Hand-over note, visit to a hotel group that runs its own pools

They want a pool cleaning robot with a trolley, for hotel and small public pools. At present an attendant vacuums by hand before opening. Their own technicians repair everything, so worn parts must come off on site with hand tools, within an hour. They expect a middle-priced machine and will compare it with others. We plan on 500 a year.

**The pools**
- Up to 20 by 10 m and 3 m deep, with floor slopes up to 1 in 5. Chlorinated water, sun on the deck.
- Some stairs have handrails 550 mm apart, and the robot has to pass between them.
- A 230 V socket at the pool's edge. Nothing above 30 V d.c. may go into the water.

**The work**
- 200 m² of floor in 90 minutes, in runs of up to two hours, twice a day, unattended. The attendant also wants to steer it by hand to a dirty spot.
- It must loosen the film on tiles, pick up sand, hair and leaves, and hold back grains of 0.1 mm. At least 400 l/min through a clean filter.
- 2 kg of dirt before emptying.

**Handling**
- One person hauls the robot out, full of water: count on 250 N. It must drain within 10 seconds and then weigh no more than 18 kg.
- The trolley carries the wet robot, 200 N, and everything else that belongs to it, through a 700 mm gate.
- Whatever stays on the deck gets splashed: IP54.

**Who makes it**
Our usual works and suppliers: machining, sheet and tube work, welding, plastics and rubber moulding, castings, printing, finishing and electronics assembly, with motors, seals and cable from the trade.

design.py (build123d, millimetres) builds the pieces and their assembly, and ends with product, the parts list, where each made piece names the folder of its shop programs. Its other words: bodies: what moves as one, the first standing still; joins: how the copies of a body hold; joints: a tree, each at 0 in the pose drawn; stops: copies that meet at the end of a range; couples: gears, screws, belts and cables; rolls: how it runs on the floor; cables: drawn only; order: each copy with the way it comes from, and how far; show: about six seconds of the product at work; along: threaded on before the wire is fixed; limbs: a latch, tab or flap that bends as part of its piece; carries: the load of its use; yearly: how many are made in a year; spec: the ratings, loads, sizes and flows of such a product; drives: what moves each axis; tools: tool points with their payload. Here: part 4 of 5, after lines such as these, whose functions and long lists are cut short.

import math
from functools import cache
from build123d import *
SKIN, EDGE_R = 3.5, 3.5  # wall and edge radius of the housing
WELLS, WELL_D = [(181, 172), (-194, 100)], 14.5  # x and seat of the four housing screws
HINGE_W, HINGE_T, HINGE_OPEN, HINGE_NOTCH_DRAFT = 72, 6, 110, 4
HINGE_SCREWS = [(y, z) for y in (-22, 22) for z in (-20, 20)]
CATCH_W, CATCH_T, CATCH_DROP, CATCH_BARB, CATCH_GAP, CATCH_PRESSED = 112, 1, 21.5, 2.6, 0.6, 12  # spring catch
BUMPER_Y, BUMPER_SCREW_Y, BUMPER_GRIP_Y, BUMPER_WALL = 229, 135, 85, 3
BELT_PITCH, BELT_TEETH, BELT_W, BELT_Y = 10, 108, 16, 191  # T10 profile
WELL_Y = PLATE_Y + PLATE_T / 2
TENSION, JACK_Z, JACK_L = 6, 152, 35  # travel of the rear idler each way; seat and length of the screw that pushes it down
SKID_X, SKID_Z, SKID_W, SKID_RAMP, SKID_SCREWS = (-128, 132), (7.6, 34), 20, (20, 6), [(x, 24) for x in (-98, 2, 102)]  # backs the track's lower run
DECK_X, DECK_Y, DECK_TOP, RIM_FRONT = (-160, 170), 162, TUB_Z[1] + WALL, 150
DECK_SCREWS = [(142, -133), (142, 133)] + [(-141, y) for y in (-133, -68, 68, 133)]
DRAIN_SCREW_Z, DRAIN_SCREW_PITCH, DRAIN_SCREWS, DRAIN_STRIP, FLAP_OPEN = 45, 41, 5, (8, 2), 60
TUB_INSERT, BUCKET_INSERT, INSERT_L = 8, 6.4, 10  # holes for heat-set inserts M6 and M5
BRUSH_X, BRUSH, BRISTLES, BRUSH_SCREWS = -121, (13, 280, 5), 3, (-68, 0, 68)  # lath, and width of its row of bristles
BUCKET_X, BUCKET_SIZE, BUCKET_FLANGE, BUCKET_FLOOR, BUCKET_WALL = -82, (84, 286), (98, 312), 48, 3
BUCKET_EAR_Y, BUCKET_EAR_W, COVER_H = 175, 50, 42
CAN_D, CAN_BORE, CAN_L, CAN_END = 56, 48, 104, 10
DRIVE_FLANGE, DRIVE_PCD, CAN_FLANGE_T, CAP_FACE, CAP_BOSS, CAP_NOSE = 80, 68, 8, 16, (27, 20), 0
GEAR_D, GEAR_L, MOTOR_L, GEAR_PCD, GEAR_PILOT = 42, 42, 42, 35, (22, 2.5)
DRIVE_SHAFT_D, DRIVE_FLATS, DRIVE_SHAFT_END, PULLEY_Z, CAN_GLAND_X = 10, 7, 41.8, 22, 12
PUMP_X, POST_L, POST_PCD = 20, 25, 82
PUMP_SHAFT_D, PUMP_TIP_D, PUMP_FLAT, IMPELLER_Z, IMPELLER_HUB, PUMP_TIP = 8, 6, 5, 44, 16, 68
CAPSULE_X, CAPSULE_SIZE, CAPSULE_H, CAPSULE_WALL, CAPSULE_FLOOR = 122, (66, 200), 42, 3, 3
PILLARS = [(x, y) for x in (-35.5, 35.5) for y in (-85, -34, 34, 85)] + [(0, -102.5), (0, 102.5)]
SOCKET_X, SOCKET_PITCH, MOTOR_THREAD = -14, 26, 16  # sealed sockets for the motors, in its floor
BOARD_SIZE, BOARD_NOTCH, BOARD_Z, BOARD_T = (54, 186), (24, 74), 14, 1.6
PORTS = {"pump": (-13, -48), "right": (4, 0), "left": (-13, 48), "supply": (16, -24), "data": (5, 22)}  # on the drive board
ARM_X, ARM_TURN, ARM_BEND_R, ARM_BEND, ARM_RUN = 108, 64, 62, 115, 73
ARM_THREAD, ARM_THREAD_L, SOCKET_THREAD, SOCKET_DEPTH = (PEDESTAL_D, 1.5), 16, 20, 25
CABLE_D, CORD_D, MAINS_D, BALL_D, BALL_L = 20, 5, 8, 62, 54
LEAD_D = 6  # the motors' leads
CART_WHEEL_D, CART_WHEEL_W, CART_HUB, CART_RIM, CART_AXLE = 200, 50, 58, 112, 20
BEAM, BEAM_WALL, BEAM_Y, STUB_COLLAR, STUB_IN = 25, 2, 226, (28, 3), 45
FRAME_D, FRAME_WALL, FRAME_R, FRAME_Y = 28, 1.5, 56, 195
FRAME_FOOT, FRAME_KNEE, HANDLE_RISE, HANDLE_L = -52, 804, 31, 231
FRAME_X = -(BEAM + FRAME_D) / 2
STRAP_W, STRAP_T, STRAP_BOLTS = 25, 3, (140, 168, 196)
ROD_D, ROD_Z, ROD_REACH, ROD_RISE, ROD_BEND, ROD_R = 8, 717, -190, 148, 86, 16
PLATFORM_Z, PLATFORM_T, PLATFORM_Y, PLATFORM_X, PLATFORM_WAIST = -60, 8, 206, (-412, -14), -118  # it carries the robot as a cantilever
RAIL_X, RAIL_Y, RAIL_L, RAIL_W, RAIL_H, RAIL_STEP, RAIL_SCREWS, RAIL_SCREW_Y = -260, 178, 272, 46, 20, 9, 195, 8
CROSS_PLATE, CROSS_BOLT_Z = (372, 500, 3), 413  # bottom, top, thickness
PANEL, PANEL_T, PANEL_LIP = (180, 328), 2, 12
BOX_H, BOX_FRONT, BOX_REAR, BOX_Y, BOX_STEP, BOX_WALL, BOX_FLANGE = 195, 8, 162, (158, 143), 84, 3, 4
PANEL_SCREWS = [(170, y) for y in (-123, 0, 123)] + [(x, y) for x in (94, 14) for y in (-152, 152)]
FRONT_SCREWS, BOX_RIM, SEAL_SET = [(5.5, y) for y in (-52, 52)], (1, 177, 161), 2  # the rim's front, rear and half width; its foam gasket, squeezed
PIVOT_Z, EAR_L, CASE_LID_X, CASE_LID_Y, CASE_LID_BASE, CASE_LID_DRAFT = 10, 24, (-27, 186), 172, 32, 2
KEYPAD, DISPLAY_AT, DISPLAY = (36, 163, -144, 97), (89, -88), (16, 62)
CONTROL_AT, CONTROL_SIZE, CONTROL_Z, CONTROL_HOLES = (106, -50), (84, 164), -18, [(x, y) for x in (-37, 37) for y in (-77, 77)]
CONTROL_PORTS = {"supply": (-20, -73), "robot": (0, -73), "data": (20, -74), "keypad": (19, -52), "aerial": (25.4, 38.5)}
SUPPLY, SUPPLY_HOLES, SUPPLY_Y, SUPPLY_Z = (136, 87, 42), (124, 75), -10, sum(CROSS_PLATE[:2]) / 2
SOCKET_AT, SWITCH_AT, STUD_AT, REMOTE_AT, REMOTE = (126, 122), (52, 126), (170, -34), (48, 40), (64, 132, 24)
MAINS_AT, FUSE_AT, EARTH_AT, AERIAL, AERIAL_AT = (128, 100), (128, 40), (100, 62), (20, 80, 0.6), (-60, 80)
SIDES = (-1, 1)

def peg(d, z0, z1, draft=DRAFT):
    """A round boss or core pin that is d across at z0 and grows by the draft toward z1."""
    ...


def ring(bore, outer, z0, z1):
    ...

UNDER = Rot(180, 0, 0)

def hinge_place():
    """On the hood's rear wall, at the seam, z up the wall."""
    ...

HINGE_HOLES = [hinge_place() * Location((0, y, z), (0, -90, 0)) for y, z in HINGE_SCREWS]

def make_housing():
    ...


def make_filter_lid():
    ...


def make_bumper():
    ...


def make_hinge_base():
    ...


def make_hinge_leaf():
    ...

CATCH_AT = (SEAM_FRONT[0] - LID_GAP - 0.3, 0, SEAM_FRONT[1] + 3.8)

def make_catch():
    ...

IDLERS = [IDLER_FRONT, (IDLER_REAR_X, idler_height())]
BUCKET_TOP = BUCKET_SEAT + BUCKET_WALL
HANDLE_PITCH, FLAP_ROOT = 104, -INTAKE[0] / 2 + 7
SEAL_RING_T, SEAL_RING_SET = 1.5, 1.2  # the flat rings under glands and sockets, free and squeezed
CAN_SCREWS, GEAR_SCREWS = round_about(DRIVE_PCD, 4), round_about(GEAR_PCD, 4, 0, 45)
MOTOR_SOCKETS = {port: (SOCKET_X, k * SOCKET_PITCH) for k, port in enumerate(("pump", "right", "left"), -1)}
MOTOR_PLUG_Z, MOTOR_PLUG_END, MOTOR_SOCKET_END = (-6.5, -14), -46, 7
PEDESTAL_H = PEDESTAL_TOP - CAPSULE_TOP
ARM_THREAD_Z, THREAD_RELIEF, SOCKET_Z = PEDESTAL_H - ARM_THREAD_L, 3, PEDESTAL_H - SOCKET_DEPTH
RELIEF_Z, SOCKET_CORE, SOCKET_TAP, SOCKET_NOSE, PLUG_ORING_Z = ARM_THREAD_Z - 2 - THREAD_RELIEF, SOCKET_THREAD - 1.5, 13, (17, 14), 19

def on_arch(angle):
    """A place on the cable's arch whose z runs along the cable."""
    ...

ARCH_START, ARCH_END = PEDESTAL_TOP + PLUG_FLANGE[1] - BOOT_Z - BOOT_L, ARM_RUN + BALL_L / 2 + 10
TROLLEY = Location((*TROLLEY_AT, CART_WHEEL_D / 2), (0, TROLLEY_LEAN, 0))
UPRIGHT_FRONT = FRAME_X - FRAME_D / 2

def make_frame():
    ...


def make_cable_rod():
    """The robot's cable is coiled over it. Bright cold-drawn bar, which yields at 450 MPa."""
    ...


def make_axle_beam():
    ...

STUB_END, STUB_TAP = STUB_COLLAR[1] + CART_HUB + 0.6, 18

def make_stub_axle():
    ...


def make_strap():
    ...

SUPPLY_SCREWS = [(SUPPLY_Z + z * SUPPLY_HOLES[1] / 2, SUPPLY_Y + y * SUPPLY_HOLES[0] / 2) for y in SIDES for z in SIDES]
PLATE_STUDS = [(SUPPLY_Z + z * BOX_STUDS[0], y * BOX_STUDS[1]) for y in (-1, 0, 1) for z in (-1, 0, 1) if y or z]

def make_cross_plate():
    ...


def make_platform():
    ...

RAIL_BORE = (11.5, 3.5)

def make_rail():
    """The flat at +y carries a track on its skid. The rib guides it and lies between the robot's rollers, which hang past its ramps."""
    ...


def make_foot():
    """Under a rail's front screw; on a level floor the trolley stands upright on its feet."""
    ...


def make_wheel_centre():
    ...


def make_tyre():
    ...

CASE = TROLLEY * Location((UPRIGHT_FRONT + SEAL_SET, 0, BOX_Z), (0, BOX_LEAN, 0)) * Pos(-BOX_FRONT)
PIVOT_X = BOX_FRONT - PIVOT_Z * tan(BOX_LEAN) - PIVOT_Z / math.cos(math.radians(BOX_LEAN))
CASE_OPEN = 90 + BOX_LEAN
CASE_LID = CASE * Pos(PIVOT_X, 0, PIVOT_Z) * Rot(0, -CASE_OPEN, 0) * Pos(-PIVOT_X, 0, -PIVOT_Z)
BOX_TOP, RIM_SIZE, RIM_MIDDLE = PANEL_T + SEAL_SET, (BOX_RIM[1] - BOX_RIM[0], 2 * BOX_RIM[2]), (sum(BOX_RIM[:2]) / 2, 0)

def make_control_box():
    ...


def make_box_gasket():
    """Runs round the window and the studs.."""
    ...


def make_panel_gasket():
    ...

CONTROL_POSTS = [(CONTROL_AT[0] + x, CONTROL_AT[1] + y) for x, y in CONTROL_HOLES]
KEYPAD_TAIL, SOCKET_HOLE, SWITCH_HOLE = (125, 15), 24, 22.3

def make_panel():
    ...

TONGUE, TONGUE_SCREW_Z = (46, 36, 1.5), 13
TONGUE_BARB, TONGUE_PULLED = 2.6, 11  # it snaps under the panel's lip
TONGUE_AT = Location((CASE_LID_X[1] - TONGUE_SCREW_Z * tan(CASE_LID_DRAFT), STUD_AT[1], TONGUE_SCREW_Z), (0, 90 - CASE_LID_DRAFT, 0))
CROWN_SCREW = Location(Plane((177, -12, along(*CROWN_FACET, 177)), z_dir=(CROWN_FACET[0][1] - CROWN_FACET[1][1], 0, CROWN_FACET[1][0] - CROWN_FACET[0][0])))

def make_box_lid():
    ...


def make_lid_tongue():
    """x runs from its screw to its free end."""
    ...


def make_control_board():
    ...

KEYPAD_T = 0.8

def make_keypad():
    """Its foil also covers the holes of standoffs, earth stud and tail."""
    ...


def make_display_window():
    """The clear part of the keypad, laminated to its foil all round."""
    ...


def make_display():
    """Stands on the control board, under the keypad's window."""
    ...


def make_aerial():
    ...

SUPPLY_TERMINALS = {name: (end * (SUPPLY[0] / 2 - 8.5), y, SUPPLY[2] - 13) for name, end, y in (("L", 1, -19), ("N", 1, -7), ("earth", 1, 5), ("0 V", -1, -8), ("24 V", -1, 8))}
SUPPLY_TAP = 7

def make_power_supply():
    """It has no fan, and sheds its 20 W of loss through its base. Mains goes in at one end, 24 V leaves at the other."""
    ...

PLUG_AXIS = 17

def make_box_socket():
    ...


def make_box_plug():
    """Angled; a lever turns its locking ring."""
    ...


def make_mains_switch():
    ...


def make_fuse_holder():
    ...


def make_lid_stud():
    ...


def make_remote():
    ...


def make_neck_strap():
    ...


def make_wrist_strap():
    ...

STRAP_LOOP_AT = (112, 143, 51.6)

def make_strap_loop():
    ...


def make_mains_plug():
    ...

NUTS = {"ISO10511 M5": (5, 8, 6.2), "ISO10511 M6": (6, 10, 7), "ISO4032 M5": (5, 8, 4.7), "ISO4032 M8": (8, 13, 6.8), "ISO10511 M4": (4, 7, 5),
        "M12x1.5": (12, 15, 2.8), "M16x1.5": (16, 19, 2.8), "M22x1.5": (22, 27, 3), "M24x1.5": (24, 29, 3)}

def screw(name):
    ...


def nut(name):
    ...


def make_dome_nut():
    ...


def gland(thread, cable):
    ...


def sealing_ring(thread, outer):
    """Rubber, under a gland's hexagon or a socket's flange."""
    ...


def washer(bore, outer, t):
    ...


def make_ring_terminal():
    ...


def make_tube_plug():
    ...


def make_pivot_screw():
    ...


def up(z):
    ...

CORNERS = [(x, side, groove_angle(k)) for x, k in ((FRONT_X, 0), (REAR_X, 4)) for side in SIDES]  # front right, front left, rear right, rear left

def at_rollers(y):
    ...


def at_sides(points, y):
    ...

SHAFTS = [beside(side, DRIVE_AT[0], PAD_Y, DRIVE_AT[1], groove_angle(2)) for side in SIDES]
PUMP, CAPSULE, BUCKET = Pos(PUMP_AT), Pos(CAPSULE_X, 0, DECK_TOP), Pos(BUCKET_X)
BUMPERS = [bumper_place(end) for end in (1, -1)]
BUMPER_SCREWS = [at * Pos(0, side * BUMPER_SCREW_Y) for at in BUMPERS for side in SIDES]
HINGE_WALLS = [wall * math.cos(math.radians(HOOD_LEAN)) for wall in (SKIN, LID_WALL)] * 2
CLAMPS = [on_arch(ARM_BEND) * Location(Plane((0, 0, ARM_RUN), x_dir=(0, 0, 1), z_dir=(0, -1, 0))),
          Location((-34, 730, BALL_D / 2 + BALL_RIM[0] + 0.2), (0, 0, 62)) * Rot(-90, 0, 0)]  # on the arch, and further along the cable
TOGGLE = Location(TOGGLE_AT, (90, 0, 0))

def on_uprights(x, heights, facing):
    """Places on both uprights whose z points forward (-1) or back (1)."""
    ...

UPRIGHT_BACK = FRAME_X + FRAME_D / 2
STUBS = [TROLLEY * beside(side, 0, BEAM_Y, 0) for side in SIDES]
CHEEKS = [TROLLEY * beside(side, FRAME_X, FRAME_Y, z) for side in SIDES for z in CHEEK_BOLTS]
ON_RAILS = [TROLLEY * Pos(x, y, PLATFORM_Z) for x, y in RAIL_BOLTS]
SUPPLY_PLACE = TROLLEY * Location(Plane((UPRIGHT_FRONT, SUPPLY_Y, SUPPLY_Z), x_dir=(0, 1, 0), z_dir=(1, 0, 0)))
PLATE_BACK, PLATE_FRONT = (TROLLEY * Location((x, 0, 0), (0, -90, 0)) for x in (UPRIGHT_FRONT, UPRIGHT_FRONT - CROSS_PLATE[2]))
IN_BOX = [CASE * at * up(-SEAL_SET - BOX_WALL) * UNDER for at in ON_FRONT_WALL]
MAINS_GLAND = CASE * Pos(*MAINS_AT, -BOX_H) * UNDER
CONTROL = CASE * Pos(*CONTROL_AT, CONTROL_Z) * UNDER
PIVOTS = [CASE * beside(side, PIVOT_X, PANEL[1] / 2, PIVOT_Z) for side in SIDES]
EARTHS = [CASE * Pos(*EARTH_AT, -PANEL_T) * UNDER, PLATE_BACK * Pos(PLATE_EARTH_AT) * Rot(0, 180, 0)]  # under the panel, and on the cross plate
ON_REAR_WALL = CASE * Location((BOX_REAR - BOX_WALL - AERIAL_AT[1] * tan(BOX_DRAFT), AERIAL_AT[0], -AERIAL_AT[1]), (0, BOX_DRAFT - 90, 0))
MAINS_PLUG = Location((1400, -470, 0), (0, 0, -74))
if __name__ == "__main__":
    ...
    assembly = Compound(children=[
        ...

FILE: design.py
        *[BUCKET * Pos(0, side * HANDLE_PITCH / 2, BUCKET_TOP + COVER_H - BUCKET_WALL) * UNDER * screw("ISO7380 M5x12") for side in SIDES],  # Handle screw

        Location() * make_housing(),  # Housing-1
        *[Pos(x, side * WELL_Y, z + SKIN) * screw("ISO7380 M5x16") for x, z in WELLS for side in SIDES],  # Housing screw
        *[at * make_bumper() for at in BUMPERS],  # Bumper
        *[at * up(BUMPER_WALL) * screw("ISO7380 M5x16") for at in BUMPER_SCREWS],  # Bumper screw
        *[at * up(-SKIN) * UNDER * washer(5.3, 15, 1) for at in BUMPER_SCREWS],  # Bumper washer
        *[at * up(-SKIN - 1) * UNDER * nut("ISO10511 M5") for at in BUMPER_SCREWS],  # Bumper nut
        hinge_place() * make_hinge_base(),  # Hinge base-1
        hinge_place() * make_hinge_leaf(),  # Hinge leaf-1
        *[at * up(-wall) * UNDER * screw("ISO7380 M4x8") for at, wall in zip(HINGE_HOLES, HINGE_WALLS)],  # Hinge screw
        Location() * make_filter_lid(),  # Filter lid-1

        Pos(CATCH_AT) * make_catch(),  # Catch-1

        TROLLEY * make_frame(),  # Frame-1
        *[TROLLEY * Pos(FRAME_X, side * FRAME_Y, FRAME_FOOT) * UNDER * make_tube_plug() for side in SIDES],  # Tube plug
        TROLLEY * make_cable_rod(),  # Cable rod-1
        *[at * nut("ISO4032 M8") for at in on_uprights(UPRIGHT_FRONT, [ROD_Z], -1)],  # Rod nut
        *[at * make_dome_nut() for at in on_uprights(UPRIGHT_BACK, [ROD_Z], 1)],  # Dome nut
        TROLLEY * make_axle_beam(),  # Axle beam-1
        *[at * make_stub_axle() for at in STUBS],  # Stub axle
        *[at * make_strap() for at in on_uprights(UPRIGHT_BACK, [0], 1)],  # Strap
        *[at * screw("ISO7380 M6x40") for at in on_uprights(UPRIGHT_FRONT, STRAP_BOLTS, -1)],  # Strap bolt
        *[at * nut("ISO10511 M6") for at in on_uprights(UPRIGHT_BACK + STRAP_T, STRAP_BOLTS, 1)],  # Strap nut
        *[at * screw("ISO7380 M6x65") for at in on_uprights(UPRIGHT_FRONT, [0], -1)],  # Beam bolt
        *[at * nut("ISO10511 M6") for at in on_uprights(BEAM / 2, [0], 1)],  # Beam nut
        *[at * up(STUB_COLLAR[1] + 0.3) * make_wheel_centre() for at in STUBS],  # Wheel centre
        *[at * up(STUB_COLLAR[1] + 0.3) * make_tyre() for at in STUBS],  # Tyre
        *[at * up(STUB_END) * washer(8.4, 24, 2) for at in STUBS],  # Wheel washer
        *[at * up(STUB_END + 2) * screw("ISO4017 M8x16") for at in STUBS],  # Wheel bolt
        TROLLEY * up(PLATFORM_Z - PLATFORM_T) * make_platform(),  # Platform-1
        *[at * up(-FRAME_D / 2 - PLATFORM_T) * UNDER * screw("ISO7380 M6x45") for at in CHEEKS],  # Cheek bolt
        *[at * up(FRAME_D / 2) * nut("ISO10511 M6") for at in CHEEKS],  # Cheek nut
        *[TROLLEY * Location((RAIL_X, side * RAIL_Y, PLATFORM_Z), (0, 0, 90 - 90 * side)) * make_rail() for side in SIDES],  # Rail
        *[at * up(RAIL_STEP - RAIL_BORE[1]) * screw("ISO7380 M6x25") for at in ON_RAILS[:2]],  # Foot screw
        *[at * up(RAIL_STEP - RAIL_BORE[1]) * screw("ISO7380 M6x25") for at in ON_RAILS[2:]],  # Rail screw
        *[at * up(-PLATFORM_T) * UNDER * make_foot() for at in ON_RAILS[:2]],  # Foot
        *[at * up(-PLATFORM_T) * UNDER * nut("ISO10511 M6") for at in ON_RAILS[2:]],  # Rail nut
        PLATE_BACK * make_cross_plate(),  # Cross plate-1
        *[at * screw("ISO7380 M6x40") for at in on_uprights(UPRIGHT_FRONT - CROSS_PLATE[2], [CROSS_BOLT_Z], -1)],  # Cross bolt
        *[at * nut("ISO10511 M6") for at in on_uprights(UPRIGHT_BACK, [CROSS_BOLT_Z], 1)],  # Cross nut

        CASE * make_control_box(),  # Control box-1
        PLATE_BACK * Pos(SUPPLY_Z) * UNDER * make_box_gasket(),  # Box gasket-1
        *[PLATE_FRONT * Pos(at) * UNDER * peg(4, 0, 16, 0) for at in PLATE_STUDS],  # Box stud
        *[at * washer(4.3, 9, 0.8) for at in IN_BOX],  # Box washer
        *[at * up(0.8) * nut("ISO10511 M4") for at in IN_BOX],  # Box nut
        ON_REAR_WALL * make_aerial(),  # Aerial-1
        SUPPLY_PLACE * make_power_supply(),  # Power supply-1
        *[PLATE_FRONT * Pos(at) * washer(4.1, 7, 1) for at in SUPPLY_SCREWS],  # Supply seal
        *[PLATE_FRONT * Pos(*at, 1) * screw("ISO7380 M4x10") for at in SUPPLY_SCREWS],  # Supply screw
        MAINS_GLAND * sealing_ring(16, 19),  # Mains gland seal-1
        MAINS_GLAND * up(SEAL_RING_SET) * gland(16, MAINS_D),  # Mains gland-1
        CASE * Pos(*MAINS_AT, BOX_WALL - BOX_H) * nut("M16x1.5"),  # Mains gland nut-1
        CASE * Pos(*FUSE_AT, -BOX_H) * UNDER * make_fuse_holder(),  # Fuse holder-1
        CASE * Pos(*FUSE_AT, BOX_WALL - BOX_H) * nut("M12x1.5"),  # Fuse nut-1
        CASE * up(-BOX_TOP) * make_panel_gasket(),  # Panel gasket-1
        CASE * up(-PANEL_T) * make_panel(),  # Panel-1
        *[CASE * Pos(at) * screw("TAPPING 4.2x13") for at in PANEL_SCREWS],  # Panel screw
        *[CASE * Pos(at) * screw("TAPPING 4.2x9.5") for at in FRONT_SCREWS],  # Front screw
        *[CASE * Pos(at) * UNDER * ring(3, 4.2, 0, -CONTROL_Z) for at in CONTROL_POSTS],  # Standoff
        *[at * up(-t) * peg(4, 0, 12, 0) for at, t in zip(EARTHS, (PANEL_T, CROSS_PLATE[2]))],  # Earth stud
        *[at * make_ring_terminal() for at in EARTHS],  # Earth terminal
        *[at * up(0.8) * nut("ISO10511 M4") for at in EARTHS],  # Earth nut
        CONTROL * make_control_board(),  # Control board-1
        *[CONTROL * Pos(*at, BOARD_T) * screw("ISO7380 M3x8") for at in CONTROL_HOLES],  # Control screw
        CASE * Pos(*DISPLAY_AT, CONTROL_Z) * make_display(),  # Display-1
        CASE * make_keypad(),  # Keypad-1
        CASE * Pos(DISPLAY_AT) * make_display_window(),  # Display window-1
        CASE * Pos(SOCKET_AT) * make_box_socket(),  # Box socket-1
        CASE * Pos(*SOCKET_AT, -PANEL_T) * UNDER * nut("M24x1.5"),  # Socket nut-1
        CASE * Pos(SOCKET_AT) * make_box_plug(),  # Box plug-1
        CASE * Pos(SWITCH_AT) * make_mains_switch(),  # Mains switch-1
        CASE * Pos(*SWITCH_AT, -PANEL_T) * UNDER * nut("M22x1.5"),  # Switch nut-1
        CASE * Pos(STUD_AT) * make_lid_stud(),  # Lid stud-1
        CASE * Pos(*REMOTE_AT, KEYPAD_T) * make_remote(),  # Remote-1
        CASE * make_neck_strap(),  # Neck strap-1
        CASE * make_wrist_strap(),  # Wrist strap-1
        CASE * Pos(STRAP_LOOP_AT) * make_strap_loop(),  # Strap loop-1
        CASE_LID * make_box_lid(),  # Box lid-1
        CASE_LID * TONGUE_AT * up(-BOX_WALL - TONGUE[2]) * make_lid_tongue(),  # Lid tongue-1
        CASE_LID * TONGUE_AT * screw("ISO7380 M4x10"),  # Tongue screw-1
        CASE_LID * TONGUE_AT * up(-BOX_WALL - TONGUE[2]) * UNDER * nut("ISO10511 M4"),  # Tongue nut-1
        CASE_LID * CROWN_SCREW * screw("ISO7380 M4x10"),  # Crown screw-1
        CASE_LID * CROWN_SCREW * up(-BOX_WALL) * UNDER * nut("ISO10511 M4"),  # Crown nut-1
        *[at * make_pivot_screw() for at in PIVOTS],  # Pivot screw
        *[at * up(-PANEL_T) * UNDER * nut("ISO10511 M5") for at in PIVOTS],  # Pivot nut
        MAINS_PLUG * make_mains_plug(),  # Mains plug-1
    ])


# ======== Product


def copies(*names, of=1, share=None):
    """The copies of each name: 1 to `of`, or the share-th run of that many."""
    return [f"{name}-{(share or 0) * of + k + 1}" for name in names for k in range(of)]


def made(name, material, finish, **more):
    return {name: {"folder": name.lower().replace(" ", "_"), "material": material, "finish": finish, **more}}


def bought(names, what, material, finish, **more):
    return {name: {"bought": what, "material": material, "finish": finish, **more} for name in names.split(", ")}


def a4(names, what, **more):
    return bought(names, what, STAINLESS, STEEL, **more)


def thread(male, d, pitch, z0, z1, at=(0, 0)):
    return {"male": male, "d": d, "pitch": pitch, "from": [*at, z0], "to": [*at, z1]}


def tapped(d, pitch, places, depth):
    return [{"male": False, "d": d, "pitch": pitch, "from": point(at), "to": point(at, 0, 0, -depth)} for at in places]


def point(place, *at):
    return list((place * Pos(*at or (0, 0, 0))).position)


def way(place, *toward):
    return list(Vector(point(place, *toward)) - place.position)


def put(names, toward, travel, **more):
    return {"put": [names] if isinstance(names, str) else names, "from": list(toward), "travel": travel, **more}


def group(name, *steps):
    return {"group": name, "steps": list(steps)}


def first(*names):
    return {"put": list(names)}


def hinge(name, on, place, axis, **more):
    return {"name": name, "type": "hinge", "on": on, "moves": name, "at": point(place), "axis": list(axis), **more}


def cable(d, colour, *runs):
    """Each run is a body, a place and points in that place: x, y, z and, where the cable is guided, its direction."""
    points = [(body, Vector(point(place, *p[:3])), p[3:] and way(place, *p[3:])) for body, place, *run in runs for p in run]
    ends = [points[0], *points, points[-1]]
    return {"d": d, "finish": f"{colour} rubber", "through": [[body, list(at), heading or list((after[1] - before[1]).normalized())] for before, (body, at, heading), after in zip(ends, points, ends[2:])]}


STAINLESS, STEEL, POM, ALUMINIUM = "stainless steel 316", "stainless steel", "acetal (POM)", "aluminium 5052-H32"
YELLOW, BLUE, BLACK, WHITE, GREY = "#e8b810 plastic", "#173f8f plastic", "#1c1c1e plastic", "#ecebe6 plastic", "#7d8084 plastic"
WORLD, UP, DOWN, ACROSS = Location(), (0, 0, 1), (0, 0, -1), (0, 1, 0)
FORWARD, BACK, ALOFT, ALOW = (way(TROLLEY, *v) for v in ((-1, 0, 0), (1, 0, 0), UP, DOWN))
ABOVE_PANEL, BELOW_PANEL = way(CASE, *UP), way(CASE, *DOWN)
SIDE_NAMES, ROLLERS = ("right", "left"), ("right track", "left track", "right rear roller", "left rear roller")
IDLER_NAMES = [f"{side} {end} idler" for side in SIDE_NAMES for end in ("front", "rear")]
GEARMOTOR = "brushless planetary gear motor 42 mm, 24 V 30 W, 70:1, 3 N m at 60 rpm, with Hall sensors and a stainless shaft 10 with two flats"
PUMP_MOTOR = "frameless brushless motor 60 x 24, 24 V 225 W, 0.8 N m at 2700 rpm, with Hall sensors"
FLOATING_CABLE = "floating cable 20 mm, 30 m, 2 x 4 mm2 and a data pair, with a moulded-on keyed plug, spigot 26, 4 poles, 25 A, IP68"
CART_WHEEL = "solid wheel 200 x 50, bore 20, plain bearing, grey rubber"
HANDSET = "radio remote 869 MHz, 5 keys, IP67, with its cells and webbing straps"
KEYPAD_FOIL = "self-adhesive membrane keypad, 6 keys, IP65, with tail and a closed clear window"
LID_HINGE = "polyamide hinge 72 wide with M4 inserts and a stop at 110 degrees"
HINGE_TAPS = [Location((0, y, z), (0, 90, 0)) for y, z in HINGE_SCREWS]

PIECES = {
    **made("Housing", "ASA", YELLOW), **made("Filter lid", "ASA", BLUE), **made("Bumper", "HDPE", BLACK), **made("Catch", "ABS", BLACK),
    **made("Chassis tub", "ABS", BLACK), **made("Deck", "ABS", BLACK), **made("Outlet guard", "ABS", BLACK), **made("Outlet hood", "ABS", BLACK), **made("Strut", "PVC", GREY), **made("Float", "foam", "white foam"),
    **made("Side plate", POM, BLACK), **made("Spacer", STAINLESS, STEEL), **made("Axle", STAINLESS, STEEL), **made("Idler pin", STAINLESS, STEEL), **made("Idler", POM, WHITE), **made("Skid", "HDPE", BLACK),
    **made("Intake lip", "rubber EPDM", "black rubber"), **made("Drain flap", "rubber EPDM", "black rubber"), **made("Drain strip", STAINLESS, STEEL), **made("Yoke", STAINLESS, STEEL),
    **made("Corner wheel", POM, BLACK), **made("Guide ring", POM, WHITE), **made("Roller tube", "PVC", GREY), **made("Roller sleeve", "foam", "#a5603a rubber"), **made("Roller hub", POM, BLACK),
    **made("Drive can", POM, BLACK), **made("Drive cap", POM, BLACK), **made("Drive pulley", POM, BLACK),
    **made("Pump can", STAINLESS, STEEL), **made("Pump cap", POM, BLACK), **made("Impeller", "PP-GF30", BLACK),
    **made("Pump shaft", STAINLESS, STEEL, threads=[thread(True, PUMP_TIP_D, 1, PUMP_TIP, IMPELLER_Z + IMPELLER_HUB - 2)]),
    **made("Capsule", "ABS", BLACK), **made("Capsule gasket", "rubber EPDM", "black rubber"), **made("Capsule lid", "aluminium 6061-T6", "dark grey anodised aluminium"), **made("Drive board", "FR4", "green plastic"),
    **made("Pedestal", POM, BLACK, threads=[thread(True, *ARM_THREAD, PEDESTAL_H, RELIEF_Z + THREAD_RELIEF)]), **made("Arm nut", POM, BLACK, threads=[thread(False, *ARM_THREAD, 0, ARM_THREAD_L)]),
    **made("Nut ring", STAINLESS, STEEL), **made("Boot", "rubber EPDM", "black rubber"),
    **made("Clamp front", "PA6", BLACK), **made("Clamp back", "PA6", BLACK), **made("Toggle", POM, BLACK),
    **made("Filter bucket", "PP", WHITE), **made("Bucket cover", "PP", WHITE), **made("Deck gasket", "foam", "black foam"), **made("Flap", "rubber EPDM", "black rubber"),
    **made("Frame", STAINLESS, STEEL), **made("Cable rod", STAINLESS, STEEL), **made("Axle beam", STAINLESS, STEEL), **made("Stub axle", STAINLESS, STEEL), **made("Strap", STAINLESS, STEEL),
    **made("Platform", STAINLESS, STEEL), **made("Cross plate", ALUMINIUM, "anodised aluminium"), **made("Panel", ALUMINIUM, "aluminium"), **made("Rail", "HDPE", WHITE), **made("Foot", "HDPE", WHITE),
    **made("Control box", "ASA", YELLOW), **made("Box lid", "ASA", BLUE), **made("Lid tongue", POM, BLACK), **made("Control board", "FR4", "green plastic"),
    **made("Panel gasket", "foam", "black foam"), **made("Box gasket", "foam", "black foam"),

    **bought("Track", f"timing belt T10, 16 wide, endless, {BELT_TEETH * BELT_PITCH} long, with a grip backing", "rubber", "#55575a rubber", grams=98),
    **bought("Gearbox", GEARMOTOR, "steel", "steel", grams=330, threads=tapped(4, 0.7, GEAR_SCREWS, 11)), **bought("Drive motor", GEARMOTOR, "steel", "black paint", grams=290),
    **a4("Drive shaft", GEARMOTOR, grams=32, threads=[thread(False, 4, 0.7, DRIVE_SHAFT_END, DRIVE_SHAFT_END - 12)]),
    **bought("Pump stator", PUMP_MOTOR, "steel", "copper", grams=290), **bought("Pump rotor", PUMP_MOTOR, "steel", "steel", grams=208),
    **bought("Drive bearing outer, Drive bearing inner", "BEARING 6900", "steel", "steel"), **bought("Pump bearing outer, Pump bearing inner", "BEARING 608", "steel", "steel"),
    **bought("Drive seal", "twin-lip shaft seal 10 x 19 x 7, NBR, 1 bar", "rubber NBR", "black rubber", grams=4), **bought("Pump seal", "twin-lip shaft seal 8 x 19 x 7, NBR, 1 bar", "rubber NBR", "black rubber", grams=3),
    **bought("Drive O-ring", "ORING 44x2", "rubber EPDM", "black rubber"), **bought("Pump O-ring", "ORING 56x2", "rubber EPDM", "black rubber"),
    **bought("Pedestal O-ring", "ORING 42x2", "rubber EPDM", "black rubber"), **bought("Plug O-ring", "ORING 22x2", "rubber EPDM", "black rubber"),
    **bought("Drive gland seal, Pump gland seal", "flat sealing ring for M12, 12 x 15 x 1.5, EPDM", "rubber EPDM", "black rubber"),
    **bought("Mains gland seal", "flat sealing ring for M16, 16 x 19 x 1.5, EPDM", "rubber EPDM", "black rubber"),
    **bought("Motor socket seal", "flat sealing ring for M16, 16 x 21 x 1.5, EPDM", "rubber EPDM", "black rubber"),
    **bought("Wheel bush, Hub bush", "flanged plain bush 12 x 14 x 12, flange 20, acetal", POM, GREY, grams=1),
    **bought("Drive gland, Pump gland", "GLAND M12", "PA6", BLACK), **bought("Mains gland", "GLAND M16", "PA6", BLACK),
    **{name: {"bought": f"thin panel nut M{d}x1.5, hexagon {NUTS[f'M{d}x1.5'][1]}", "material": "brass", "finish": "nickel", "threads": [thread(False, d, 1.5, 0, NUTS[f"M{d}x1.5"][2])]}
       for name, d in (("Motor socket nut", 16), ("Fuse nut", 12), ("Mains gland nut", 16), ("Switch nut", 22), ("Socket nut", 24))},
    **a4("Post", "male-female hexagon standoff M4 x 25 + 8, 7 across flats, A4", threads=[thread(True, 4, 0.7, 0, -8), thread(False, 4, 0.7, POST_L, POST_L - 10)]),
    **bought("Robot socket", "potted screw-in socket M20, keyed, 4 poles, 25 A, IP68", "PA6", BLACK, grams=22, threads=[thread(True, SOCKET_THREAD, 1.5, 0, -10)]),
    **bought("Robot plug", FLOATING_CABLE, "PA6", BLACK, grams=35), **bought("Cable arch", FLOATING_CABLE, "rubber", "#4b4d50 rubber", grams=90),
    **bought("Motor socket", "potted rear-mount panel socket M16, keyed, 3 poles of 14 A and 5 for signals, IP68", "PA6", BLACK, grams=12, threads=[thread(True, MOTOR_THREAD, 1.5, 0, MOTOR_PLUG_Z[1])]),
    **bought("Motor plug", "moulded-on plug M16 with locking ring and face seal, keyed, 3 poles of 14 A and 5 for signals, IP68", "PA6", BLACK, grams=18, threads=[thread(False, MOTOR_THREAD, 1.5, *MOTOR_PLUG_Z)]),
    **a4("Eye bolt", "eye bolt M6 x 13 with collar, eye 10, A4", threads=[thread(True, 6, 1, 0, -13)]), **a4("Band", "stepless ear clamp 29, A4", flexible=True),
    **bought("Cartridge", "pleated polyester filter cartridge 62 x 190, 50 micron, with rubber end caps", "rubber EPDM", WHITE, grams=110),
    **bought("Bucket handle", "bow handle 104 between M5 inserts", "PA6", BLACK, threads=[thread(False, 5, 0.8, 0, 12, (0, side * HANDLE_PITCH / 2)) for side in SIDES]),
    **a4("Thumb screw", "knurled thumb screw M5 x 12, A4", threads=[thread(True, 5, 0.8, 0, -12)]),
    **bought("Hinge base", LID_HINGE, "PA6", BLACK, threads=tapped(4, 0.7, HINGE_TAPS[::2], HINGE_T)), **bought("Hinge leaf", LID_HINGE, "PA6", BLACK, threads=tapped(4, 0.7, HINGE_TAPS[1::2], HINGE_T)),
    **bought("Wheel centre", CART_WHEEL, "PP", BLACK, grams=230), **bought("Tyre", CART_WHEEL, "rubber", "#70767a rubber", grams=870),
    **bought("Tube plug", "ribbed rubber end plug for tube dia. 28 x 1.5", "rubber EPDM", "black rubber"),
    **bought("Brush strip", "lath brush 280 x 13 x 5, PP, with a row of PP bristles 10 long and 3 counterbored holes of 3.2", "PP", BLACK, grams=25),
    **bought("Power supply", "fanless baseplate-cooled power supply 24 V 500 W, set to 26 V 19 A, 136 x 87 x 42, with cover and thermal cut-out", "aluminium", "aluminium", grams=640,
             threads=[thread(False, 4, 0.7, 0, SUPPLY_TAP, (x * SUPPLY_HOLES[0] / 2, y * SUPPLY_HOLES[1] / 2)) for x in SIDES for y in SIDES]),
    **bought("Fuse holder", "panel fuse holder 5 x 20 with fuse T 4 A 250 V, with panel seal, IP67", "PA6", BLACK, grams=8, threads=[thread(True, 12, 1.5, 0, -10)]),
    **bought("Mains switch", "two-pole rotary mains switch 22 mm, 250 V 10 A, with panel seal, IP65", "PA6", "#3a3d40 plastic", grams=40, threads=[thread(True, 22, 1.5, 0, -10)]),
    **bought("Box socket", "panel socket M24, 4 poles, 25 A, with panel seal, IP67", "PA6", GREY, grams=30, threads=[thread(True, SOCKET_HOLE, 1.5, 0, -12), thread(True, SOCKET_HOLE, 1.5, 12, 4)]),
    **bought("Box plug", "angled cable plug with locking ring, 4 poles, 25 A, IP67", "PA6", GREY, grams=70, threads=[thread(False, SOCKET_HOLE, 1.5, 4.5, 12)]),
    **bought("Keypad", KEYPAD_FOIL, "PET", "#2f6d9e plastic", grams=30), **bought("Display window", KEYPAD_FOIL, "PET", "clear", grams=3),
    **bought("Display", "LCD module 2 x 8 characters, 3.3 V 0.1 W", "glass", "#8fa392 plastic", grams=25),
    **bought("Aerial", "self-adhesive aerial 869 MHz, 80 x 20, with coaxial lead and U.FL plug", "PET", BLACK, grams=2),
    **bought("Remote", HANDSET, "ABS", "#a9a9a4 plastic", grams=180), **bought("Neck strap, Wrist strap", HANDSET, "fabric", "#12307f fabric"), **a4("Strap loop", HANDSET),
    **bought("Mains plug", "mains plug 230 V 16 A with 30 mA residual-current device", "PC", BLACK, grams=190),
    **bought("Lid stud", "press-in ball stud 8, knurled shank for a hole of 4", "brass", "brass"), **bought("Earth terminal", "earthing lug M4 for two 1.5 mm2 wires", "copper", "tin"),
    **bought("Pivot screw", "shoulder screw 6 x 8, M5, A4", STAINLESS, "blackened steel", threads=[thread(True, 5, 0.8, 0, -9.5)]),
    **a4("Spacer screw", "ISO7380 M6x70"), **a4("Beam bolt", "ISO7380 M6x65"), **a4("Foot screw, Rail screw", "ISO7380 M6x25"), **a4("Axle screw, Idler screw", "ISO7380 M6x16"),
    **a4("Cheek bolt", "ISO7380 M6x45"), **a4("Strap bolt, Cross bolt, Yoke bolt", "ISO7380 M6x40"), **a4("Jack screw", f"ISO4017 M5x{JACK_L}"), **a4("Jack nut", "ISO4032 M5"), **a4("Yoke sleeve", "spacer sleeve for M6, 6.4 x 12 x 15, A4"),
    **a4("Housing screw, Bumper screw", "ISO7380 M5x16"), **a4("Handle screw", "ISO7380 M5x12"), **a4("Hinge screw", "ISO7380 M4x8"), **a4("Pulley screw, Supply screw, Tongue screw, Crown screw", "ISO7380 M4x10"),
    **a4("Post screw", "ISO7380 M4x12"), **a4("Control screw", "ISO7380 M3x8"), **a4("Gearbox screw", "ISO4762 M4x25"), **a4("Can screw", "ISO4762 M4x16"), **a4("Pump screw", "ISO4762 M4x12"),
    **a4("Pedestal screw", "ISO4762 M4x20"), **a4("Wheel bolt", "ISO4017 M8x16"), **a4("Wheel pin, Hub pin", "slotted spring pin ISO8752 4 x 8, stainless"),
    **a4("Drive screw, Capsule lid screw, Skid screw", "TAPPING 4.2x25"), **a4("Capsule screw, Clamp screw", "TAPPING 4.2x19"), **a4("Deck screw, Guard screw", "TAPPING 4.2x16"), **a4("Panel screw", "TAPPING 4.2x13"),
    **a4("Front screw", "TAPPING 4.2x9.5"), **a4("Board screw, Flap screw, Drain screw, Brush screw", "TAPPING 2.9x9.5"),
    **a4("Impeller nut, Strap nut, Beam nut, Cheek nut, Rail nut, Cross nut, Eye nut, Yoke nut", "ISO10511 M6"), **a4("Bumper nut, Pivot nut", "ISO10511 M5"), **a4("Earth nut, Tongue nut, Crown nut, Box nut", "ISO10511 M4"),
    **a4("Rod nut", "ISO4032 M8"), **a4("Dome nut", "DIN1587 M8"), **a4("Standoff", "STANDOFF M3x18"), **a4("Earth stud", "STUD M4x12"), **a4("Box stud", "STUD M4x16"),
    **a4("Thrust washer", "large washer ISO7093 M10, 30 x 2.5, A4"), **a4("Idler washer", "large washer DIN440 M6, 22 x 2, A4"), **a4("Yoke washer", "ISO7089 M6"), **a4("Box washer", "ISO7089 M4"),
    **a4("Spacer washer, Axle washer", "thick washer DIN7349 M6, 17 x 3, A4"), **a4("Bumper washer", "large washer ISO7093 M5, 15 x 1, A4"),
    **a4("Pulley washer", "large washer ISO7093 M4, 12 x 1, A4"), **a4("Wheel washer", "large washer ISO7093 M8, 24 x 2, A4"), **a4("Sealing washer, Supply seal", "bonded seal M4, 4.1 x 7 x 1, A4 and EPDM"),
    **bought("Tub insert", "knurled heat-set insert M6 x 10, for a hole of 8", "brass", "brass", threads=[thread(False, 6, 1, 0, -INSERT_L)]),
    **bought("Bucket insert", "knurled heat-set insert M5 x 10, for a hole of 6.4", "brass", "brass", threads=[thread(False, 5, 0.8, 0, -INSERT_L)]),
}

ROLLER_PIECES = ("Corner wheel", "Guide ring", "Roller tube", "Roller sleeve", "Roller hub", "Wheel pin", "Hub pin", "Wheel bush", "Hub bush")
BODIES = {
    "chassis": ["Chassis tub-1"],
    **{name: copies(*ROLLER_PIECES, share=k) for k, name in enumerate(ROLLERS)},
    **{f"{side} drive shaft": copies("Drive shaft", "Drive bearing inner", "Drive pulley", "Pulley washer", "Pulley screw", share=k) for k, side in enumerate(SIDE_NAMES)},
    **{name: copies("Idler", share=k) for k, name in enumerate(IDLER_NAMES)},
    "pump": copies("Pump shaft", "Pump rotor", "Impeller", "Impeller nut") + copies("Pump bearing inner", of=2),
    "toggle": ["Toggle-1"],
    "cable clamp": copies("Clamp front", "Clamp back", share=1) + copies("Clamp screw", of=2, share=1),
    "filter lid": [*copies("Filter lid", "Hinge leaf", "Catch"), "Hinge screw-2", "Hinge screw-4"],
    "filter bucket": [*copies("Filter bucket", "Bucket cover", "Bucket handle"), *copies("Bucket insert", "Flap", "Thumb screw", "Handle screw", of=2), *copies("Cartridge", of=3), *copies("Flap screw", of=4)],
    "trolley": copies("Frame", "Cable rod", "Axle beam", "Platform", "Cross plate", "Control box", "Box gasket", "Power supply", "Mains gland", "Mains gland seal", "Mains gland nut", "Fuse holder", "Fuse nut",
                      "Panel", "Panel gasket", "Control board", "Display", "Keypad", "Display window", "Aerial", "Box socket", "Socket nut", "Box plug", "Mains switch", "Switch nut", "Lid stud",
                      "Remote", "Neck strap", "Wrist strap", "Strap loop", "Mains plug")
    + copies("Tube plug", "Rod nut", "Dome nut", "Stub axle", "Strap", "Wheel washer", "Wheel bolt", "Beam bolt", "Beam nut", "Rail", "Foot", "Foot screw", "Rail screw", "Rail nut", "Cross bolt", "Cross nut", "Pivot screw", "Pivot nut",
             "Earth stud", "Earth terminal", "Earth nut", "Front screw", of=2)
    + copies("Cheek bolt", "Cheek nut", "Supply screw", "Supply seal", "Standoff", "Control screw", of=4) + copies("Strap bolt", "Strap nut", of=6) + copies("Panel screw", of=len(PANEL_SCREWS))
    + copies("Box stud", "Box washer", "Box nut", of=len(PLATE_STUDS)),
    **{f"{side} trolley wheel": copies("Wheel centre", "Tyre", share=k) for k, side in enumerate(SIDE_NAMES)},
    "box lid": copies("Box lid", "Lid tongue", "Tongue screw", "Tongue nut", "Crown screw", "Crown nut"),
}

# Screws in metal threads that have no lock nut (axles, pins, spacers, pulleys, gearboxes, trolley wheels) are set with thread locker, which is not listed
JOINS = [
    *[[*copies(a, b, share=k), how] for k in range(4) for a, b, how in (("Wheel pin", "Corner wheel", "press"), ("Wheel pin", "Roller tube", "press"), ("Hub pin", "Roller hub", "press"), ("Hub pin", "Roller tube", "press"),
                                                                        ("Roller sleeve", "Roller tube", "press"), ("Wheel bush", "Corner wheel", "press"), ("Hub bush", "Roller hub", "press"))],
    *[[*copies(a, b, share=k), how] for k in range(2) for a, b, how in (("Drive bearing outer", "Drive cap", "press"), ("Drive bearing inner", "Drive shaft", "press"), ("Drive seal", "Drive cap", "press"))],
    *[[a, "Chassis tub-1", "press"] for a in copies("Tub insert", of=6)], *[[a, "Filter bucket-1", "press"] for a in copies("Bucket insert", of=2)],  # the knurled inserts are melted in
    *[[a, "Filter bucket-1", "press"] for a in copies("Cartridge", of=3)],  # their rubber spigots are pushed in by hand, and pull out for washing
    *[[a, "Deck-1", "glue"] for a in (*copies("Float", of=2), "Deck gasket-1")], ["Outlet hood-1", "Outlet guard-1", "glue"],
    *[[a, "Chassis tub-1", "glue"] for a in copies("Intake lip", of=2)],
    ["Pump stator-1", "Pump can-1", "glue"], ["Pump rotor-1", "Pump shaft-1", "glue"], ["Pump seal-1", "Pump cap-1", "press"],
    *[[a, "Pump shaft-1", "press"] for a in copies("Pump bearing inner", of=2)], ["Pump bearing outer-1", "Pump can-1", "press"], ["Pump bearing outer-2", "Pump cap-1", "press"],
    ["Nut ring-1", "Arm nut-1", "snap"], ["Boot-1", "Robot plug-1", "press"], ["Band-1", "Boot-1", "crimp"], *[[a, "Cable arch-1", "clamp"] for a in copies("Clamp front", "Clamp back")], ["Catch-1", "Filter lid-1", "glue"],
    *[[a, "Cross plate-1", "press"] for a in (*copies("Box stud", of=len(PLATE_STUDS)), "Earth stud-2")], ["Box gasket-1", "Cross plate-1", "glue"], ["Panel gasket-1", "Control box-1", "glue"],
    *[[a, "Frame-1", "press"] for a in copies("Tube plug", of=2)], *[[a, "Axle beam-1", "weld"] for a in copies("Stub axle", "Strap", of=2)],
    *[[a, "Panel-1", "press"] for a in (*copies("Standoff", of=4), "Earth stud-1", "Lid stud-1")], ["Keypad-1", "Panel-1", "glue"], ["Display-1", "Control board-1", "solder"],
    ["Aerial-1", "Control box-1", "glue"], ["Remote-1", "Keypad-1", "rests"],
]

JOINTS = [
    *[hinge(name, "chassis", at, ACROSS) for name, at in zip(ROLLERS, at_rollers(BELT_Y))],
    *[hinge(f"{side} drive shaft", "chassis", at * up(PULLEY_Z), ACROSS) for side, at in zip(SIDE_NAMES, SHAFTS)],
    *[hinge(name, "chassis", at, ACROSS) for name, at in zip(IDLER_NAMES, at_sides(IDLERS, BELT_Y))],
    hinge("pump", "chassis", PUMP, UP),
    hinge("toggle", "chassis", TOGGLE, UP, slack=True),  # it hangs on a knot of the lifting cord and swings every way
    hinge("filter lid", "chassis", hinge_place() * Pos(-HINGE_T), (0, -1, 0), range=[0, HINGE_OPEN], after={"catch": CATCH_PRESSED}, holds_by="hand"),
    {"name": "filter bucket", "type": "slide", "on": "chassis", "moves": "filter bucket", "at": point(BUCKET, 0, 0, DECK_TOP), "axis": list(UP), "range": [0, 260], "comes_out": True, "after": {"catch": CATCH_PRESSED, "filter lid": HINGE_OPEN}, "holds_by": "hand"},
    {"name": "trolley", "type": "slide", "on": "chassis", "moves": "trolley", "at": point(TROLLEY), "axis": [1, 0, 0], "range": [-300, 600], "loose": True},
    *[hinge(f"{side} trolley wheel", "trolley", at * up(CART_HUB / 2), ACROSS) for side, at in zip(SIDE_NAMES, STUBS)],
    hinge("cable clamp", "trolley", CLAMPS[1], way(CLAMPS[1], 1, 0, 0), slack=True),  # it grips the cable and goes wherever that lies
    hinge("box lid", "trolley", CASE * Pos(PIVOT_X, 0, PIVOT_Z), ACROSS, range=[0, CASE_OPEN], after={"tongue": TONGUE_PULLED}, holds_by="hand"),
]

COUPLES = [{"follows": follows, "drive": ROLLERS[k], "between": [wheel, f"Corner wheel-{k + 1}"], "belt": f"Track-{k + 1}", **more} for k, side in enumerate(SIDE_NAMES) for follows, wheel, more in (
    (f"{side} drive shaft", f"Drive pulley-{k + 1}", {}), (ROLLERS[k + 2], f"Corner wheel-{k + 3}", {}),
    (IDLER_NAMES[2 * k], f"Idler-{2 * k + 1}", {"crossed": True}), (IDLER_NAMES[2 * k + 1], f"Idler-{2 * k + 2}", {"crossed": True}))]


def drive_steps(k):
    """A screw in the shaft's end draws the bearing on through a sleeve, and the gearbox's pilot then pushes its outer ring into the cap: no force crosses balls or gears."""
    out, inward = (0, SIDES[k], 0), (0, -SIDES[k], 0)
    return [group(f"{SIDE_NAMES[k]} drive", first(f"Drive cap-{k + 1}"), put(copies("Drive seal", share=k), inward, 30),
                  group(f"{SIDE_NAMES[k]} gear motor", first(*copies("Drive shaft", "Gearbox", "Drive motor", share=k)), put(copies("Drive bearing outer", "Drive bearing inner", share=k), out, 50)),
                  put(f"@{SIDE_NAMES[k]} gear motor", inward, 60), put(copies("Sealing washer", of=4, share=k), out, 40), put(copies("Gearbox screw", of=4, share=k), out, 60),
                  put(copies("Drive O-ring", share=k), inward, 110),
                  group(f"{SIDE_NAMES[k]} can", first(f"Drive can-{k + 1}"), put(copies("Drive gland seal", share=k), inward, 10), put(copies("Drive gland", share=k), inward, 20)),
                  put(f"@{SIDE_NAMES[k]} can", inward, 110), put(copies("Can screw", of=4, share=k), out, 50)),
            put(f"@{SIDE_NAMES[k]} drive", out, 140), put(copies("Drive screw", of=4, share=k), out, 60),
            *[put(copies(name, share=k), out, 30) for name in ("Drive pulley", "Pulley washer", "Pulley screw")]]


def roller_steps(k):
    out, inward = (0, CORNERS[k][1], 0), (0, -CORNERS[k][1], 0)
    return [group(ROLLERS[k], first(f"Corner wheel-{k + 1}"), put(copies("Wheel bush", share=k), out, 20), put(copies("Guide ring", share=k), inward, 30), put(copies("Roller tube", share=k), inward, 30),
                  put(copies("Roller hub", share=k), inward, 30), put(copies("Wheel pin", "Hub pin", share=k), way(at_rollers(0)[k], 1, 0, 0), 30), put(copies("Hub bush", share=k), inward, 20), put(copies("Roller sleeve", share=k), inward, 190)),
            put(f"@{ROLLERS[k]}", out, 220)]


def side_steps(k):
    out, inward = (0, SIDES[k], 0), (0, -SIDES[k], 0)
    return [group(f"{SIDE_NAMES[k]} side", first(f"Side plate-{k + 1}"), *[step for n in (2 * k, 2 * k + 1) for step in (
                group(IDLER_NAMES[n], first(f"Idler pin-{n + 1}"), put(copies("Idler", share=n), out, 45), put(copies("Thrust washer", share=n), out, 20)), put(f"@{IDLER_NAMES[n]}", inward, 20))],
                  put(copies("Idler washer", of=2, share=k), out, 10), put(copies("Idler screw", of=2, share=k), out, 30), put(copies("Spacer", of=3, share=k), inward, 40),
                  put(copies("Jack nut", share=k), UP, 10), put(copies("Jack screw", share=k), UP, 45), put(copies("Skid", share=k), inward, 10), put(copies("Skid screw", of=len(SKID_SCREWS), share=k), out, 30)),
            put(f"@{SIDE_NAMES[k]} side", out, 70), put(copies("Spacer washer", of=3, share=k) + copies("Axle washer", of=2, share=k), out, 10), put(copies("Spacer screw", of=3, share=k) + copies("Axle screw", of=2, share=k), out, 80)]


def clamp_steps(k):
    return [put(copies("Clamp front", share=k), way(CLAMPS[k], *UP), 60), put(copies("Clamp screw", of=2, share=k), way(CLAMPS[k], *UP), 50)]

def both(*names, each=1, travel=30, sign=1):
    """Steps that bring pieces in from the right, then from the left; from between them with a sign of -1."""
    return [put(copies(name, of=each, share=k), (0, sign * side, 0), travel) for name in names for k, side in enumerate(SIDES)]


ORDER = [
    first("Chassis tub-1"), *both("Tub insert", each=3), *both("Drain flap", "Drain strip"), *both("Drain screw", each=DRAIN_SCREWS),
    put(copies("Intake lip", of=2), UP, 140), put("Brush strip-1", DOWN, 20), put(copies("Brush screw", of=len(BRUSH_SCREWS)), DOWN, 30), *drive_steps(0), *drive_steps(1),
    put(copies("Strut", of=2), UP, 200),
    group("deck", first("Deck-1"),
          group("pump", first("Pump can-1"), put("Pump stator-1", UP, 60),
                group("pump rotor", first("Pump shaft-1"), put("Pump rotor-1", UP, 120), put(["Pump bearing outer-1", "Pump bearing inner-1"], DOWN, 20), put(["Pump bearing outer-2", "Pump bearing inner-2"], UP, 90)),
                put("@pump rotor", UP, 70), group("pump cap", first("Pump cap-1"), put("Pump seal-1", DOWN, 30), put("Pump O-ring-1", DOWN, 20)), put("@pump cap", UP, 90),
                put(copies("Pump screw", of=4), DOWN, 70), put("Pump gland seal-1", DOWN, 10), put("Pump gland-1", DOWN, 20), put(copies("Post", of=4), UP, 80)),
          put("@pump", DOWN, 60), put(copies("Post screw", of=4), UP, 60), put("Impeller-1", UP, 40), put("Impeller nut-1", UP, 20),
          group("outlet", first("Outlet guard-1"), put("Outlet hood-1", UP, 10)), put("@outlet", UP, 20), put(copies("Guard screw", of=2), UP, 110),
          group("capsule", first("Capsule-1"), put(copies("Motor socket seal", of=3), UP, 45), put(copies("Motor socket", of=3), UP, 60), put(copies("Motor socket nut", of=3), DOWN, 20),
                put("Drive board-1", UP, 40), put(copies("Board screw", of=5), UP, 50), put("Capsule gasket-1", UP, 10),
                group("capsule lid", first("Pedestal-1"), put("Robot socket-1", UP, 50), put("Pedestal O-ring-1", DOWN, 10), put("Capsule lid-1", DOWN, 10), put(copies("Pedestal screw", of=4), DOWN, 30)),
                put("@capsule lid", UP, 20), put(copies("Capsule lid screw", of=len(PILLARS)), UP, 40)),
          put("@capsule", UP, 110), put(copies("Capsule screw", of=4), DOWN, 140), put([*copies("Float", of=2), "Deck gasket-1"], UP, 140),
          put(copies("Motor plug", of=3), DOWN, 20)),  # the drives' leads are long enough to be plugged in with the deck held over the tub
    put("@deck", UP, 130), put(copies("Deck screw", of=len(DECK_SCREWS)), UP, 150),
    *[step for k, end in enumerate((1, -1)) for step in (group(f"axle {k + 1}", first(f"Axle-{k + 1}"), *roller_steps(2 * k), *roller_steps(2 * k + 1)), put(f"@axle {k + 1}", (end, 0, 0), 100))],
    {"put": copies("Track", of=2), "in_place": "wound"},  # the endless belts are slipped over the wheels from the side, slack, and tensioned by the jack screws
    *side_steps(0), *side_steps(1),
    group("yoke", first("Yoke-1"), put(copies("Eye bolt", of=2), UP, 20), put(copies("Eye nut", of=2), DOWN, 30)), put("@yoke", UP, 160),
    put(copies("Yoke sleeve", of=4), UP, 25), *both("Yoke washer", "Yoke bolt", each=2, travel=50),
    *[{"put": copies("Yoke nut", share=k), "path": [[0, -11 * side, 0], [reach, 0, 0]]} for k, (side, reach) in enumerate((side, reach) for side in SIDES for reach in (-280, 110))],
    group("bucket", first("Filter bucket-1"), put(copies("Bucket insert", "Flap", of=2), UP, 130), put(copies("Flap screw", of=4), UP, 140), put(copies("Cartridge", of=3), UP, 170),
          group("cover", first("Bucket cover-1"), put("Bucket handle-1", UP, 10), put(copies("Handle screw", of=2), DOWN, 60)), put("@cover", UP, 50), put(copies("Thumb screw", of=2), UP, 90)),
    put("@bucket", UP, 290),
    group("housing", first("Housing-1"),
          *[step for k, at in enumerate(BUMPERS) for step in (put(copies("Bumper", share=k), way(at, *UP), 40), put(copies("Bumper screw", of=2, share=k), way(at, *UP), 50),
                                                              put(copies("Bumper washer", of=2, share=k), way(at, *DOWN), 20), put(copies("Bumper nut", of=2, share=k), way(at, *DOWN), 20))],
          group("filter lid", first("Filter lid-1"), put("Catch-1", (1, 0, 0), 20), put(["Hinge base-1", "Hinge leaf-1"], way(hinge_place(), -1, 0, 0), 30), put(["Hinge screw-2", "Hinge screw-4"], way(hinge_place(), 1, 0, 0), 20)),
          {"put": ["@filter lid"], "path": [[-2.5, 0, 0.35], [0, 0, 90]]}, put(["Hinge screw-1", "Hinge screw-3"], way(hinge_place(), 1, 0, 0), 20)),
    put("@housing", UP, 330), put(copies("Housing screw", of=4), UP, 260),
    group("plug", first("Cable arch-1"), put("Boot-1", DOWN, 120), group("coupling nut", first("Arm nut-1"), put("Nut ring-1", DOWN, 10)), put("@coupling nut", DOWN, 40),
          put("Robot plug-1", DOWN, 90),  # boot and nut go on the cable before its maker moulds the plug on
          put("Plug O-ring-1", DOWN, 25), {"put": ["Band-1"], "in_place": "opened"}, put("Clamp back-1", way(CLAMPS[0], *DOWN), 60), *clamp_steps(0)),
    put("@plug", UP, 50), put("Toggle-1", (1, 0, 0), 150),
    group("trolley", first("Frame-1"), put(copies("Tube plug", of=2), ALOW, 20),
          group("rod", first("Cable rod-1"), put(copies("Rod nut", of=2), BACK, 50)), put("@rod", FORWARD, 50), put(copies("Dome nut", of=2), BACK, 20),
          put("Platform-1", FORWARD, 100), *both("Cheek bolt", each=2, travel=50, sign=-1), *both("Cheek nut", each=2),
          group("trolley axle", first("Axle beam-1"), *both("Stub axle", travel=55), put(copies("Strap", of=2), ALOFT, 10)), put("@trolley axle", BACK, 60),
          put(copies("Strap bolt", of=6) + copies("Beam bolt", of=2), FORWARD, 75), put(copies("Strap nut", of=6) + copies("Beam nut", of=2), BACK, 20),
          *[put(copies("Wheel centre", "Tyre", share=k), (0, side, 0), 70) for k, side in enumerate(SIDES)], *both("Wheel washer", "Wheel bolt"),
          put(copies("Rail", of=2), ALOFT, 20), put(copies("Foot screw", "Rail screw", of=2), ALOFT, 40), put(copies("Foot", "Rail nut", of=2), ALOW, 30),
          group("box", first("Control box-1"), put("Aerial-1", way(ON_REAR_WALL, *UP), 20),
                group("cross plate", first("Cross plate-1"), put([*copies("Box stud", of=len(PLATE_STUDS)), "Earth stud-2"], FORWARD, 20), put(["Box gasket-1", "Power supply-1", "Earth terminal-2"], BACK, 20),
                      put("Earth nut-2", BACK, 20), put(copies("Supply seal", of=4), FORWARD, 10), put(copies("Supply screw", of=4), FORWARD, 20)),
                put("@cross plate", FORWARD, 60), *[{"put": copies(name, of=len(PLATE_STUDS)), "path": [way(TROLLEY, 55, 0, 0), way(CASE, 0, 0, 200)]} for name in ("Box washer", "Box nut")],
                put("Mains gland seal-1", BELOW_PANEL, 10), put(["Mains gland-1", "Fuse holder-1"], BELOW_PANEL, 40), put(["Mains gland nut-1", "Fuse nut-1"], ABOVE_PANEL, 180), put("Panel gasket-1", ABOVE_PANEL, 10),
                group("panel", first("Panel-1"), put([*copies("Standoff", of=4), "Earth stud-1", "Lid stud-1", "Box socket-1", "Mains switch-1"], ABOVE_PANEL, 50), put(["Keypad-1", "Display window-1"], ABOVE_PANEL, 40),
                      put(["Socket nut-1", "Switch nut-1", "Earth terminal-1"], BELOW_PANEL, 50), put("Earth nut-1", BELOW_PANEL, 40),
                      group("control board", first("Control board-1"), put("Display-1", ABOVE_PANEL, 10)), put("@control board", BELOW_PANEL, 40), put(copies("Control screw", of=4), BELOW_PANEL, 30)),
                put("@panel", ABOVE_PANEL, 50), put(copies("Panel screw", of=len(PANEL_SCREWS)) + copies("Front screw", of=2), ABOVE_PANEL, 50),
                group("box lid", first("Box lid-1"), put("Lid tongue-1", way(CASE_LID * TONGUE_AT, *DOWN), 10), put("Tongue screw-1", way(CASE_LID * TONGUE_AT, *UP), 20), put("Tongue nut-1", way(CASE_LID * TONGUE_AT, *DOWN), 20),
                      put("Crown screw-1", way(CASE_LID * CROWN_SCREW, *UP), 20), put("Crown nut-1", way(CASE_LID * CROWN_SCREW, *DOWN), 20)),
                put("@box lid", FORWARD, 40), *both("Pivot screw"), *both("Pivot nut", travel=15, sign=-1)),
          put("@box", FORWARD, 260), put(copies("Cross bolt", of=2), FORWARD, 50), put(copies("Cross nut", of=2), BACK, 20),
          put("Box plug-1", ABOVE_PANEL, 60), put(copies("Remote", "Neck strap", "Wrist strap", "Strap loop"), ABOVE_PANEL, 60)),
    put("@trolley", (1, 0, 0), 100),
    group("cable clamp", first("Clamp back-2"), *clamp_steps(1)), put("@cable clamp", UP, 100), put("Mains plug-1", UP, 100),
]

BOARD_TOP, FLOOR, FLOOR_2 = CAPSULE * up(BOARD_Z + BOARD_T), CABLE_D / 2, 1.6 * CABLE_D


def lying(z, *points):
    return [(x, y, z) for x, y in points]


def pigtail(port, heading):
    """From a header of the drive board to its socket in the capsule's floor."""
    return cable(4, "black", ("chassis", BOARD_TOP, (*PORTS[port], 7.5, *heading, 0)), ("chassis", CAPSULE, (*MOTOR_SOCKETS[port], CAPSULE_FLOOR + MOTOR_SOCKET_END, *DOWN)))


def motor_lead(port, *run):
    """From its plug under the capsule down into the tub, and on along the run."""
    return cable(LEAD_D, "black", ("chassis", CAPSULE, (*MOTOR_SOCKETS[port], CAPSULE_FLOOR + MOTOR_PLUG_END, *DOWN)), *run)


def service_loop(drive, side, y):
    """Slack enough to lift the deck off, or to draw the drive out, with the lead plugged in."""
    return (("chassis", WORLD, (116, y, 84, *DOWN), (92, (y + side * 10) / 2, 58, -1, 0, 0), (68, side * 8, 84, *UP), (80, side * 4, 122, *UP)),
            ("chassis", drive, (CAN_GLAND_X, 0, -CAN_L - 24, *UP), (CAN_GLAND_X, 0, CAP_NOSE - GEAR_L - MOTOR_L - 3, *UP)))


def terminal(name):
    return "trolley", SUPPLY_PLACE * Pos(SUPPLY_TERMINALS[name]), (0, 0, 2.5, *UP), (0, 0, 16, *UP)


def on_earth(k):
    return "trolley", EARTHS[k], (19, 0, 2.6, -1, 0, 0)


def in_box(*points):
    return "trolley", CASE, *points


def on_control(port, shift, heading):
    x, y = CONTROL_PORTS[port]
    return "trolley", CONTROL, (x + shift, y - 4, BOARD_T + 4, 0, heading, 0)


MAINS_END = (*MAINS_AT, 16 - BOX_H)
CORD_KNOT = (141, -6, 314)  # the lifting cord is tied to both eye bolts, and knotted where its two legs meet and under the toggle
# Rails and what they feed:
#   26 V, 19 A: power supply > control board > relay of 20 A (dropped by the stop key, an overload or a lost link) > box socket > floating cable, 2 x 4 mm2 > robot socket > drive board.
#     The motors take 13.3 A, and 17.2 A with all at their peak; the cable's 0.26 ohm leave them 22.5 V and 21.5 V.
#   3.3 V, 0.5 A, on the control board: controller, RS-485, radio, display, keypad, and the amplifier of the shunt in the robot's return.
#   5 V, 0.5 A, on the drive board: controller, RS-485, Hall sensors; 3.3 V for the gyro and accelerometer, which give heading, tilt and the jolt at a wall; 12 V, 0.5 A for the gate drivers.
#   Track motors, 1.3 A, 2.6 A peak: a Hall controller, six transistors and a shunt each, which the controller reads; phases and Hall sensors in one lead with a sealed plug each.
#   Pump motor, 10.7 A, 12 A peak: a bridge of six transistors, each leg with an enable of its own, and a shunt with its amplifier; phases and Hall sensors in one lead with a sealed plug. No motor has a brake.
#   Keypad: its tail to the control board. Data: a pair in the floating cable, with a TVS array at each end. The remote is linked by radio, through the aerial in the box.
# The controller counts the robot's turns by the gyro and evens them out, so that the cable is not wound up.
CABLES = [
    cable(CABLE_D, "#4b4d50", ("chassis", on_arch(ARM_BEND), (0, 0, ARCH_END, *UP)),
          ("trolley", WORLD, (220, 200, 412), (310, 215, 343), (450, 225, 236), (585, 252, 92), (720, 300, FLOOR_2 + 2), *lying(FLOOR, (908, 345), (1080, 392), (1237, 423), (1400, 412), (1552, 392), (1739, 388), (1868, 446),
           (1941, 625), (1849, 906), (1686, 962), (1522, 922), (1373, 785), (1290, 580)), (1215, 435, FLOOR_2), (1110, 380, FLOOR_2), *lying(FLOOR, (980, 470), (900, 700), (830, 840), (735, 825), (697, 700), (700, 450), (675, 320),
           (580, 280), (426, 315), (119, 390), (-27, 534))), ("cable clamp", CLAMPS[1], (-30, 0, 0, 1, 0, 0), (0, 0, 0, 1, 0, 0), (30, 0, 0, 1, 0, 0)),
          ("trolley", WORLD, *lying(FLOOR, (150, 890), (400, 930), (637, 939), (950, 985), (1200, 900), (1285, 760), (1270, 620), (1204, 558)), (1130, 470, 60), (1160, 340, 220), (1212, 240, 470)),
          in_box((SOCKET_AT[0], SOCKET_AT[1] + 124, PLUG_AXIS - 66, *UP), (SOCKET_AT[0], SOCKET_AT[1] + 58, PLUG_AXIS, 0, -1, 0), (SOCKET_AT[0], SOCKET_AT[1] + 36, PLUG_AXIS, 0, -1, 0))),
